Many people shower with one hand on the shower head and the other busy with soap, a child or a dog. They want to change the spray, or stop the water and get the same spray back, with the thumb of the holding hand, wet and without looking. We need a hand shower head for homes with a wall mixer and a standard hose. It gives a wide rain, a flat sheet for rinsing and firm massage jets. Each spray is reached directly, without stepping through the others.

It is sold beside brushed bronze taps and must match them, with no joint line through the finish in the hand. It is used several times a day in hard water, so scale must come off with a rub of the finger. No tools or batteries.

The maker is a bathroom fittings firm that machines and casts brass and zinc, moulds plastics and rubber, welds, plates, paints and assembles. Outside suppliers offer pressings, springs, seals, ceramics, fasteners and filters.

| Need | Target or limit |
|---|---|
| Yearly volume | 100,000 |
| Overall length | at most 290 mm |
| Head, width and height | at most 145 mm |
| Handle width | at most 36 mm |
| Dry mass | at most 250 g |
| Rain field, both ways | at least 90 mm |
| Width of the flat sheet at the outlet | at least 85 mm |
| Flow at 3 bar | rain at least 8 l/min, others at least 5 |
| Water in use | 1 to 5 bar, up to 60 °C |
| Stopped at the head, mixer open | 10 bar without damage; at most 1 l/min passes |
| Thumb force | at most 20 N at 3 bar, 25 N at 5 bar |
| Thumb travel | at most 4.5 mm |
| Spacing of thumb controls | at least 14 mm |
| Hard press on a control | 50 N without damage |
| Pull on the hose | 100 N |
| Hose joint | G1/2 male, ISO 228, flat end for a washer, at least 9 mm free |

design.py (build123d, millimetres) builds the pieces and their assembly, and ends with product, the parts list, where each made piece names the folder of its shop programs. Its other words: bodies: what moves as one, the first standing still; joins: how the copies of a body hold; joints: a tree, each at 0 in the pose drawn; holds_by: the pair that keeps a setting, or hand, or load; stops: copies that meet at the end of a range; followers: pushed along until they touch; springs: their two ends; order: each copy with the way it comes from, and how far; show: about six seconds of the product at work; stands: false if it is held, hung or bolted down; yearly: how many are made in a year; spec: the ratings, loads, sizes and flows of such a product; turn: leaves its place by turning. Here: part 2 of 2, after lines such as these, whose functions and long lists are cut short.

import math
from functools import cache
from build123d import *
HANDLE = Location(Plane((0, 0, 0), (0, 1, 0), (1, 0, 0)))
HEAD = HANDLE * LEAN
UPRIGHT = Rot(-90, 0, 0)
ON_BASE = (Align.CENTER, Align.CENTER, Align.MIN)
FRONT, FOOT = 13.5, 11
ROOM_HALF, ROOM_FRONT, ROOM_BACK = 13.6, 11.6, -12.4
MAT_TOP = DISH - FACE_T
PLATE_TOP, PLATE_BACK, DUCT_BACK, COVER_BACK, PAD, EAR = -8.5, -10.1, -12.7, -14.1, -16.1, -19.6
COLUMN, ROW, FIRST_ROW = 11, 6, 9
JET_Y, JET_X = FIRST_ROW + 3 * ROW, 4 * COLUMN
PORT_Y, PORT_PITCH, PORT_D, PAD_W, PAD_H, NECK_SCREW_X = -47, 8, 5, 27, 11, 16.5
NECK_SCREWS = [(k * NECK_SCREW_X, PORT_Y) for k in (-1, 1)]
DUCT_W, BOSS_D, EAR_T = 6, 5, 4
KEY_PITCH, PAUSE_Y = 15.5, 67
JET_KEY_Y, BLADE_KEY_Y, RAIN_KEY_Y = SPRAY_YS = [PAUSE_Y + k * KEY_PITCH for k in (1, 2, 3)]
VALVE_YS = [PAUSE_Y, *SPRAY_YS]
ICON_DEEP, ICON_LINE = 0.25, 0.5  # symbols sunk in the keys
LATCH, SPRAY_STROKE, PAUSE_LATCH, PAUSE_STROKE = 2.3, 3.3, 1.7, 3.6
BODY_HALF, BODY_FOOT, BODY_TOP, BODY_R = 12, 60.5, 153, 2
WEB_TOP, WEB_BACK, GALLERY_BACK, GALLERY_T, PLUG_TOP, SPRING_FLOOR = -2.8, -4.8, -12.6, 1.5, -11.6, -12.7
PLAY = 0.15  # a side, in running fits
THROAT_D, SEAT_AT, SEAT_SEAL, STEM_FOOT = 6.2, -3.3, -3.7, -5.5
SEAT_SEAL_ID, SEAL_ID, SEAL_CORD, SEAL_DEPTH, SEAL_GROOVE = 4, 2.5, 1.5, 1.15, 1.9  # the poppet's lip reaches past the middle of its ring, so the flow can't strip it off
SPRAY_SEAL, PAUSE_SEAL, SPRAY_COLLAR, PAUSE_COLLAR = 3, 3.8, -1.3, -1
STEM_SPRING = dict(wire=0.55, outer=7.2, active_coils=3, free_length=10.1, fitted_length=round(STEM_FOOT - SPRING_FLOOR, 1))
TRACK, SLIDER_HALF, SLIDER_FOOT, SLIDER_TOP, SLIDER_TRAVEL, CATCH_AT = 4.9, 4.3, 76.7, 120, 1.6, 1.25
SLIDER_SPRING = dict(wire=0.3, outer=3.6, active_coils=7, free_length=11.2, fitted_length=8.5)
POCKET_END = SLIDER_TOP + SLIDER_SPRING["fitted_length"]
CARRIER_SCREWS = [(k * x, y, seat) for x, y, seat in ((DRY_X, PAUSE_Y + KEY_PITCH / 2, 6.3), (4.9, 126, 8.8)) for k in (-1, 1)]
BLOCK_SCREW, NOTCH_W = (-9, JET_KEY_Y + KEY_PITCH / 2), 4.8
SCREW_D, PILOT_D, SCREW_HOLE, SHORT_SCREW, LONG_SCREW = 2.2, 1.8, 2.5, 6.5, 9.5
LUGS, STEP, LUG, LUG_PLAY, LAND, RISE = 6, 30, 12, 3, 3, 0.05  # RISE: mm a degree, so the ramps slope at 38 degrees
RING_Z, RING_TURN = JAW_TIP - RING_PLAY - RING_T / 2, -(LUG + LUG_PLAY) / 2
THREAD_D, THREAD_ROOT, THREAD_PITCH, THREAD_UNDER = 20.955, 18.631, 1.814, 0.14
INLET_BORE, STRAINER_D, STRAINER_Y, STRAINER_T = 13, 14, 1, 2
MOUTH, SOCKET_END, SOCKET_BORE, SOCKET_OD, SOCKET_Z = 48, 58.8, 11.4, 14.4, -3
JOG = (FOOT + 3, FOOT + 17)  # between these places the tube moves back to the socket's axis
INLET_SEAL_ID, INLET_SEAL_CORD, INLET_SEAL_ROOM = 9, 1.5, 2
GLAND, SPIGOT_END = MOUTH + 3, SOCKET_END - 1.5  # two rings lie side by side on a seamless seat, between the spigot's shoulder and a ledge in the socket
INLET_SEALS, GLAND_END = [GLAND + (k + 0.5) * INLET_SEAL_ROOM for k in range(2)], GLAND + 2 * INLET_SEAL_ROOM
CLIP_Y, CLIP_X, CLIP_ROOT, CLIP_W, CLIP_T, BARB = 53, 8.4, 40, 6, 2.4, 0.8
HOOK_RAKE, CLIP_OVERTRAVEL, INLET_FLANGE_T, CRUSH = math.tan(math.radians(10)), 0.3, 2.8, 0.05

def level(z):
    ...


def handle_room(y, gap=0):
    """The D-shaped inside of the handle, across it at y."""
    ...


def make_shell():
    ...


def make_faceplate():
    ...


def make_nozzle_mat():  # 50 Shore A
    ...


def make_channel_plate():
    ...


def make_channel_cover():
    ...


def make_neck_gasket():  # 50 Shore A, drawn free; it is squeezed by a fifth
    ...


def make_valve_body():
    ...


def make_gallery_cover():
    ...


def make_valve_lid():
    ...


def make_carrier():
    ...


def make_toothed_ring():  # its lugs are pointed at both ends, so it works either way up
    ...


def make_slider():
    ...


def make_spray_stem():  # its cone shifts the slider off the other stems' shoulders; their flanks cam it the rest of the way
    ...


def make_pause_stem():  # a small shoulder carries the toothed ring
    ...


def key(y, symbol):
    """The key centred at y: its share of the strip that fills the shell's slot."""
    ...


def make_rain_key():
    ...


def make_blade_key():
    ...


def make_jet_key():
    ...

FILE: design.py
def make_pause_key():
    with BuildSketch() as symbol:
        Circle(4.5)
        Circle(4.5 - ICON_LINE, mode=Mode.SUBTRACT)
        with Locations((0, 4)):
            Rectangle(3.6, 3, mode=Mode.SUBTRACT)
        with Locations((0, 2.4)):
            Rectangle(ICON_LINE + 0.2, 5)
    return key(PAUSE_Y, symbol.sketch)


def tube_section(y, z, r):
    return Face(Wire.make_circle(r, Plane((0, y, z), (0, 0, 1), (0, 1, 0))))

def inlet_core():
    seat, r = STRAINER_Y + STRAINER_T, INLET_BORE / 2
    with BuildPart() as core:
        loft([tube_section(0, 0, STRAINER_D / 2 + 0.03), tube_section(seat, 0, STRAINER_D / 2)])
        loft([tube_section(*row) for row in ((seat, 0, r), (JOG[0], 0, r - 0.1), (JOG[1], SOCKET_Z, 3.25), (SPIGOT_END, SOCKET_Z, 2.95))], ruled=True)
    return core.part


def make_inlet_tube():
    crest, root = (THREAD_D - THREAD_UNDER) / 2, (THREAD_ROOT - THREAD_UNDER) / 2
    land, seat, pipe = SOCKET_BORE / 2 - 0.12, INLET_SEAL_ID / 2, 5.3
    with BuildPart() as turn:  # one turn of the moulded G1/2 ridge
        with BuildLine():
            Helix(THREAD_PITCH, THREAD_PITCH, root)
        with BuildSketch(Plane.XZ):
            Polygon((root - 0.1, -0.8), (crest, -0.14), (crest, 0.14), (root - 0.1, 0.8), align=None)
        sweep(is_frenet=True)
    with BuildPart() as tube:
        with BuildSketch():
            Polygon((0, 0), (root - 0.3, 0), (root, 0.3), (root, FOOT + 1), (8.4, JOG[0]), (0, JOG[0]), align=None)
        revolve(axis=Axis.Y)
        with Locations(*[Pos(0, 1.2 + k * THREAD_PITCH) * UPRIGHT * Rot(0, 0, 70) for k in range(5)]):
            add(turn.part)
        loft([tube_section(JOG[0], 0, 8.4), tube_section(JOG[1], SOCKET_Z, pipe)])
        with BuildSketch(level(SOCKET_Z)):  # spigot
            Polygon((0, JOG[1]), (pipe, JOG[1]), (pipe, MOUTH - 1), (land, MOUTH), (land, GLAND), (seat + 0.04, GLAND),
                    (seat - 0.02, SPIGOT_END - 0.8), (seat - 0.4, SPIGOT_END), (0, SPIGOT_END), align=None)
        revolve(axis=Axis((0, 0, SOCKET_Z), (0, 1, 0)))
        for y, z in ((FOOT, 0), (CLIP_ROOT - INLET_FLANGE_T, SOCKET_Z)):  # two flanges pass the hose's torque and leverage to the handle
            top = y + INLET_FLANGE_T
            with BuildPart():
                loft([handle_room(place, gap) for place, gap in ((y - 0.1, -CRUSH), (top - 1, -CRUSH), (top + 0.1, 2 * PLAY))], ruled=True)
                with BuildSketch(Plane.XZ):  # six crush ribs take up the play
                    with Locations((0, z)):
                        Rectangle(30, 1.2)
                        with GridLocations(8, 0, 2, 1):
                            Rectangle(1.2, 32)
                extrude(amount=-BODY_FOOT, mode=Mode.INTERSECT)
                loft([handle_room(place, PLAY) for place in (y - 0.1, top + 0.1)])
                with BuildSketch(Plane.YZ):
                    Polygon((y, z), (y + 0.2, z - 16), (top - 0.2, z - 16), (top, z), (top - 0.2, z + 16), (y + 0.2, z + 16), align=None)
                extrude(amount=15, both=True, mode=Mode.INTERSECT)
                with Locations((0, y, ROOM_FRONT)):  # drain for splash water
                    Box(4, 10, 3, mode=Mode.SUBTRACT)
        with BuildSketch(level(SOCKET_Z)):  # clips, raked so that the load draws them in
            arm, hook = CLIP_X + PLAY, CLIP_X - BARB
            Polygon((4, CLIP_ROOT - 3.5), (arm + CLIP_T, CLIP_ROOT - 2), (arm + CLIP_T, CLIP_Y + 1), (arm + 1.8, SPIGOT_END), (arm + 0.3, SPIGOT_END), (hook, CLIP_Y + 1),
                    (hook, CLIP_Y - BARB * HOOK_RAKE), (arm, CLIP_Y + PLAY * HOOK_RAKE), (arm, CLIP_ROOT + 1), (arm - 1, CLIP_ROOT + 0.1), (4, CLIP_ROOT + 0.1), align=None)
            mirror(about=Plane.YZ)
        extrude(amount=CLIP_W / 2, both=True)
        add(inlet_core(), mode=Mode.SUBTRACT)
    return tube.part


def make_strainer():  # its 0.4 mm stainless mesh is drawn coarse and in one with the soft rim
    with BuildPart() as strainer:
        Cylinder(STRAINER_D / 2 + 0.1, STRAINER_T, align=ON_BASE)
        Cylinder(STRAINER_D / 2 - 1.2, STRAINER_T - 0.3, align=ON_BASE, mode=Mode.SUBTRACT)
        with Locations(*[p for p in GridLocations(1.3, 1.3, 8, 8).local_locations if p.position.length < 5]):
            Box(1.05, 1.05, 3 * STRAINER_T, mode=Mode.SUBTRACT)
    return strainer.part


def make_o_ring(bore, cord):
    return Torus((bore + cord) / 2, cord / 2)


def make_screw(length):
    with BuildPart() as screw:
        with BuildSketch(Plane.XZ):
            r = SCREW_D / 2
            Polygon((0, -length), (0.2, -length), (r, 1.8 - length), (r, 0), (2.1, 0), (2.1, 1.05), (1.4, 1.8), (0, 1.8), align=None)
        revolve()
        with Locations(*[Pos(0, 0, 1.8) * Rot(0, 0, a) for a in (0, 90)]):
            Box(2, 0.5, 2, mode=Mode.SUBTRACT)
    return screw.part


def make_spring(sizes):
    with BuildPart() as spring:
        Cylinder(sizes["outer"] / 2, sizes["fitted_length"], align=ON_BASE)
        Hole(sizes["outer"] / 2 - sizes["wire"], 20)
    return spring.part


def make_stem_spring():
    return make_spring(STEM_SPRING)


def make_slider_spring():
    return make_spring(SLIDER_SPRING)


if __name__ == "__main__":
    spray_stem, stem_spring = make_spray_stem(), make_stem_spring()
    seat_seal, stem_seal, inlet_seal = make_o_ring(SEAT_SEAL_ID, SEAL_CORD), make_o_ring(SEAL_ID, SEAL_CORD), make_o_ring(INLET_SEAL_ID, INLET_SEAL_CORD)
    short_screw, neck_screw = make_screw(SHORT_SCREW), make_screw(LONG_SCREW)
    assembly = Compound(children=[
        HANDLE * make_shell(),  # Shell-1
        HEAD * make_faceplate(),  # Faceplate-1
        HEAD * make_nozzle_mat(),  # Nozzle mat-1
        HEAD * make_channel_plate(),  # Channel plate-1
        HEAD * make_channel_cover(),  # Channel cover-1
        HEAD * Pos(0, PORT_Y, (COVER_BACK + PAD) / 2) * make_neck_gasket(),  # Neck gasket-1
        *[HEAD * Pos(x, y, EAR - EAR_T) * Rot(180, 0, 0) * neck_screw for x, y in NECK_SCREWS],  # Neck screw
        HANDLE * make_valve_body(),  # Valve body-1
        HANDLE * make_valve_lid(),  # Valve lid-1
        HANDLE * make_gallery_cover(),  # Gallery cover-1
        *[HANDLE * Pos(0, y, SPRING_FLOOR) * stem_spring for y in VALVE_YS],  # Stem spring
        HANDLE * Pos(0, PAUSE_Y) * make_pause_stem(),  # Pause stem-1
        *[HANDLE * Pos(0, y) * spray_stem for y in SPRAY_YS],  # Spray stem
        *[HANDLE * Pos(0, y, SEAT_SEAL) * seat_seal for y in VALVE_YS],  # Seat O-ring
        HANDLE * Pos(0, PAUSE_Y, PAUSE_SEAL) * stem_seal,  # Pause O-ring-1
        *[HANDLE * Pos(0, y, SPRAY_SEAL) * stem_seal for y in SPRAY_YS],  # Stem O-ring
        HANDLE * make_slider(),  # Latch slider-1
        HANDLE * Pos(0, SLIDER_TOP, TRACK) * UPRIGHT * make_slider_spring(),  # Slider spring-1
        HANDLE * Pos(0, PAUSE_Y, RING_Z) * Rot(0, 0, RING_TURN) * make_toothed_ring(),  # Toothed ring-1
        HANDLE * make_carrier(),  # Key carrier-1
        *[HANDLE * Pos(*place) * short_screw for place in CARRIER_SCREWS],  # Carrier screw
        HANDLE * Pos(*BLOCK_SCREW, WEB_TOP) * short_screw,  # Block screw-1
        HANDLE * Pos(0, RAIN_KEY_Y) * make_rain_key(),  # Rain key-1
        HANDLE * Pos(0, BLADE_KEY_Y) * make_blade_key(),  # Blade key-1
        HANDLE * Pos(0, JET_KEY_Y) * make_jet_key(),  # Jet key-1
        HANDLE * Pos(0, PAUSE_Y) * make_pause_key(),  # Pause key-1
        HANDLE * make_inlet_tube(),  # Inlet tube-1
        *[HANDLE * Pos(0, y, SOCKET_Z) * UPRIGHT * inlet_seal for y in INLET_SEALS],  # Inlet O-ring
        HANDLE * Pos(0, STRAINER_Y) * UPRIGHT * make_strainer(),  # Strainer-1
    ])


def at(x, y, z, frame=HANDLE):
    return list((frame * Pos(x, y, z)).position)


def copies(name, count):
    return [f"{name}-{k + 1}" for k in range(count)]


def made(folder, material, finish):
    return {"folder": folder, "material": material, "finish": finish}


BLACK, ACETAL = "#35353a plastic", "acetal (POM)"
IN, OUT, UP = [-1, 0, 0], [1, 0, 0], [0, 0, 1]
FACING = list(HEAD.z_axis.direction)
BEHIND = [-v for v in FACING]
SPRAYS = {"jet": 1, "blade": 2, "rain": 3}
STEMS = ["Pause stem-1", *copies("Spray stem", 3)]
STEM_SEALS = ["Pause O-ring-1", *copies("Stem O-ring", 3)]
KEYS = ["Pause key-1", "Jet key-1", "Blade key-1", "Rain key-1"]
VALVES = ["pause", *SPRAYS]
OUTLETS = {"jet": (0, JET_Y, MAT_TOP), "blade": (0, 0, MAT_TOP - 0.4), "rain": (COLUMN / 2, FIRST_ROW, PLATE_TOP + 1.1)}

product = {
    "name": "Hand shower with three spray keys and an on/off key",
    "yearly": 100000,
    "stands": False,

    "pieces": {
        "Shell": made("shell", "ABS", "#bda87f brushed metal"),  # brushed nickel under a bronze-tinted clear lacquer
        "Faceplate": made("faceplate", "ABS", BLACK),
        "Nozzle mat": made("nozzle_mat", "silicone", "#c4c4cc rubber"),
        "Channel plate": made("channel_plate", "ABS", "white plastic"),
        "Channel cover": made("channel_cover", "ABS", "white plastic"),
        "Neck gasket": made("neck_gasket", "silicone", "#c4c4cc rubber"),
        "Valve body": made("valve_body", "ABS", BLACK),
        "Valve lid": made("valve_lid", "ABS", BLACK),
        "Gallery cover": made("gallery_cover", "ABS", BLACK),
        "Pause stem": made("pause_stem", ACETAL, "white plastic"),
        "Spray stem": made("spray_stem", ACETAL, "white plastic"),
        "Latch slider": made("slider", ACETAL, "white plastic"),
        "Toothed ring": made("toothed_ring", "PA6", "white plastic"),  # unlike the acetal that it runs on
        "Key carrier": made("carrier", ACETAL, BLACK),
        "Rain key": made("rain_key", "polycarbonate (PC)", BLACK),  # stronger than ABS, for the jaws
        "Blade key": made("blade_key", "polycarbonate (PC)", BLACK),
        "Jet key": made("jet_key", "polycarbonate (PC)", BLACK),
        "Pause key": made("pause_key", "polycarbonate (PC)", BLACK),
        "Inlet tube": made("inlet_tube", ACETAL, "black plastic") | {"threads": [{"male": True, "d": THREAD_D, "pitch": THREAD_PITCH, "from": [0, 0, 0], "to": [0, FOOT, 0]}]},  # the thread is moulded, not cut
        "Stem spring": made("stem_spring", "stainless spring steel 301", "stainless steel"),
        "Slider spring": made("slider_spring", "stainless spring steel 301", "stainless steel"),
        "Seat O-ring": {"bought": f"ORING {SEAT_SEAL_ID}x{SEAL_CORD}", "material": "rubber EPDM"},  # 70 Shore A
        "Pause O-ring": {"bought": f"ORING {SEAL_ID}x{SEAL_CORD}", "material": "rubber EPDM"},  # 50 Shore A
        "Stem O-ring": {"bought": f"ORING {SEAL_ID}x{SEAL_CORD}", "material": "rubber EPDM"},  # 50 Shore A
        "Inlet O-ring": {"bought": f"ORING {INLET_SEAL_ID}x{INLET_SEAL_CORD}", "material": "rubber EPDM"},
        "Carrier screw": {"bought": f"TAPPING {SCREW_D}x{SHORT_SCREW}", "material": "stainless steel 304", "finish": "stainless steel"},
        "Block screw": {"bought": f"TAPPING {SCREW_D}x{SHORT_SCREW}", "material": "stainless steel 304", "finish": "stainless steel"},
        "Neck screw": {"bought": f"TAPPING {SCREW_D}x{LONG_SCREW}", "material": "stainless steel 304", "finish": "stainless steel"},
        "Strainer": {"bought": "shower inlet strainer 14 mm, mesh in a soft rim", "material": "TPE", "finish": "grey rubber", "grams": 0.2},  # TPE rim, stainless mesh
    },
    "bodies": {
        "shower": ["Shell-1"],
        **{f"{valve} key": [STEMS[k], KEYS[k], f"Seat O-ring-{k + 1}", STEM_SEALS[k]] for k, valve in enumerate(VALVES)},
        "slider": ["Latch slider-1"],
        "ring": ["Toothed ring-1"],
    },
    "joins": [
        ["Faceplate-1", "Channel plate-1", "weld"],  # all welds are ultrasonic
        ["Channel cover-1", "Channel plate-1", "weld"],
        ["Valve lid-1", "Valve body-1", "weld"],
        ["Gallery cover-1", "Valve body-1", "weld"],
        ["Channel plate-1", "Shell-1", "snap"],
        ["Inlet tube-1", "Valve body-1", "snap"],
        ["Inlet tube-1", "Shell-1", "press"],
        ["Strainer-1", "Inlet tube-1", "press"],
        *[[cap, rod, "snap"] for cap, rod in zip(KEYS, STEMS)],
    ],
    "joints": [
        {"name": "pause", "type": "slide", "on": "shower", "moves": "pause key", "at": at(0, PAUSE_Y, 0), "axis": IN, "range": [0, PAUSE_STROKE],
         "holds_by": ["Toothed ring-1", "Key carrier-1"]},  # the ring's stroke; the key goes RING_PLAY further
        *[{"name": spray, "type": "slide", "on": "shower", "moves": f"{spray} key", "at": at(0, VALVE_YS[k], 0), "axis": IN, "range": [0, SPRAY_STROKE],
           "holds_by": ["Latch slider-1", STEMS[k]]} for spray, k in SPRAYS.items()],
        {"name": "latch", "type": "slide", "on": "shower", "moves": "slider", "at": at(0, BLADE_KEY_Y, TRACK), "axis": UP, "range": [0, SLIDER_TRAVEL]},
        {"name": "index", "type": "hinge", "on": "pause key", "moves": "ring", "at": at(0, PAUSE_Y, RING_Z), "axis": OUT},
    ],
    "stops": [
        {"joint": "pause", "at": PAUSE_STROKE, "between": ["Toothed ring-1", "Valve lid-1"]},
        *[{"joint": valve, "at": 0, "between": [STEMS[k], "Valve body-1"]} for k, valve in enumerate(VALVES)],
        *[{"joint": spray, "at": SPRAY_STROKE, "between": [STEMS[k], "Gallery cover-1"]} for spray, k in SPRAYS.items()],
    ],
    "followers": [
        {"joint": "latch", "between": ["Latch slider-1", *STEMS[1:]], "toward": -1},
        {"joint": "index", "between": ["Toothed ring-1", "Valve lid-1", "Key carrier-1"], "toward": 1, "runs_on": STEP / 2},  # the ramps of lid and carrier turn it by turns, under the key's spring
    ],
    "springs": [
        *[{"copy": f"Stem spring-{k + 1}", "from": ["shower", at(0, VALVE_YS[k], SPRING_FLOOR)], "to": [f"{valve} key", at(0, VALVE_YS[k], STEM_FOOT)]} for k, valve in enumerate(VALVES)],
        {"copy": "Slider spring-1", "from": ["shower", at(0, POCKET_END, TRACK)], "to": ["slider", at(0, SLIDER_TOP, TRACK)]},
    ],
    "order": [
        {"group": "head", "steps": [
            {"put": ["Faceplate-1"]},
            *[{"put": [piece], "from": BEHIND, "travel": 20} for piece in ("Nozzle mat-1", "Channel plate-1", "Channel cover-1", "Neck gasket-1")]]},
        *[{"group": f"{valve} stem", "steps": [
            {"put": [STEMS[k]]},
            {"put": [f"Seat O-ring-{k + 1}"], "from": OUT, "travel": 22},
            {"put": [STEM_SEALS[k]], "from": OUT, "travel": 15}]} for k, valve in enumerate(VALVES)],
        {"group": "waterway", "steps": [
            {"put": ["Valve body-1"]},
            {"put": ["Valve lid-1"], "from": OUT, "travel": 15},
            *[{"put": [f"@{valve} stem"], "from": IN, "travel": 30} for valve in VALVES],
            {"put": copies("Stem spring", 4), "from": IN, "travel": 10},
            {"put": ["Gallery cover-1"], "from": IN, "travel": 10},
            {"put": ["Latch slider-1"], "path": [[0, 0, SLIDER_TRAVEL - 0.1], [15, 0, 0]]},
            {"put": ["Slider spring-1"], "from": OUT, "travel": 10},
            {"put": ["Toothed ring-1"], "from": OUT, "travel": 10},
            {"put": ["Key carrier-1"], "from": OUT, "travel": 12},
            {"put": copies("Carrier screw", 4), "from": OUT, "travel": 12},
            {"put": ["@head"], "from": FACING, "travel": 20},
            {"put": copies("Neck screw", 2), "from": BEHIND, "travel": 15}]},
        {"group": "inlet", "steps": [
            {"put": ["Inlet tube-1"]},
            {"put": ["Inlet O-ring-1"], "from": UP, "travel": 12},
            {"put": ["Inlet O-ring-2"], "from": UP, "travel": 8},
            {"put": ["Strainer-1"], "from": [0, 0, -1], "travel": 8}]},
        {"put": ["Shell-1"]},
        {"put": ["@waterway"], "turn": {"at": at(0, MOUTH + 2, 4), "axis": [0, 1, 0], "angle": 5}, "path": [[1.2, 0, 14], [50, 0, 0]]},
        {"put": ["@inlet"], "from": [0, 0, -1], "travel": 55},
        {"put": ["Block screw-1"], "from": OUT, "travel": 25},
        *[{"put": [cap], "from": OUT, "travel": 15} for cap in KEYS],
    ],
    "show": [
        {"move": {"rain": SPRAY_STROKE}, "seconds": 0.6},
        {"move": {"rain": LATCH}, "seconds": 0.3},
        {"move": {"pause": PAUSE_STROKE}, "seconds": 0.6},
        {"move": {"pause": PAUSE_LATCH}, "seconds": 0.4},
        {"move": {"blade": 1.75}, "seconds": 0.4},
        {"move": {"rain": 0}, "seconds": 0.2},
        {"move": {"blade": SPRAY_STROKE}, "seconds": 0.3},
        {"move": {"blade": LATCH}, "seconds": 0.4},
        {"move": {"jet": 1.75}, "seconds": 0.4},
        {"move": {"blade": 0}, "seconds": 0.2},
        {"move": {"jet": SPRAY_STROKE}, "seconds": 0.3},
        {"move": {"jet": LATCH}, "seconds": 0.4},
        {"move": {"pause": PAUSE_STROKE}, "seconds": 0.5},
        {"move": {"pause": 0}, "seconds": 0.8},
    ],
    "spec": {
        "size": [None, 130, 260],
        "grams": 220,
        "mates": [["Inlet tube-1", "G1/2"]],
        "flows": [{"of": "water", "bar": 5, "in": at(0, 6, 0), "out": at(*OUTLETS[spray], HEAD), "open": {"pause": PAUSE_LATCH, spray: LATCH}, "shut": {"pause": PAUSE_LATCH, spray: 0}} for spray in SPRAYS]
        + [{"of": "water", "bar": 5, "in": at(0, 6, 0), "out": at(*OUTLETS["rain"], HEAD), "open": {"pause": PAUSE_LATCH, "rain": LATCH}, "shut": {"pause": 0, "rain": LATCH}}],
        "loads": [{"in": "Valve body-1", "bar": 10}, {"in": "Inlet tube-1", "bar": 10},  # turned off, with the mixer open
                  {"on": "Inlet tube-1", "newtons": 100, "way": [0, 0, -1]}, *[{"joint": valve, "newtons": 50} for valve in VALVES]],  # a thumb's full force; the keys move with about 15 N at 3 bar, and 22 N at 5
    },
}
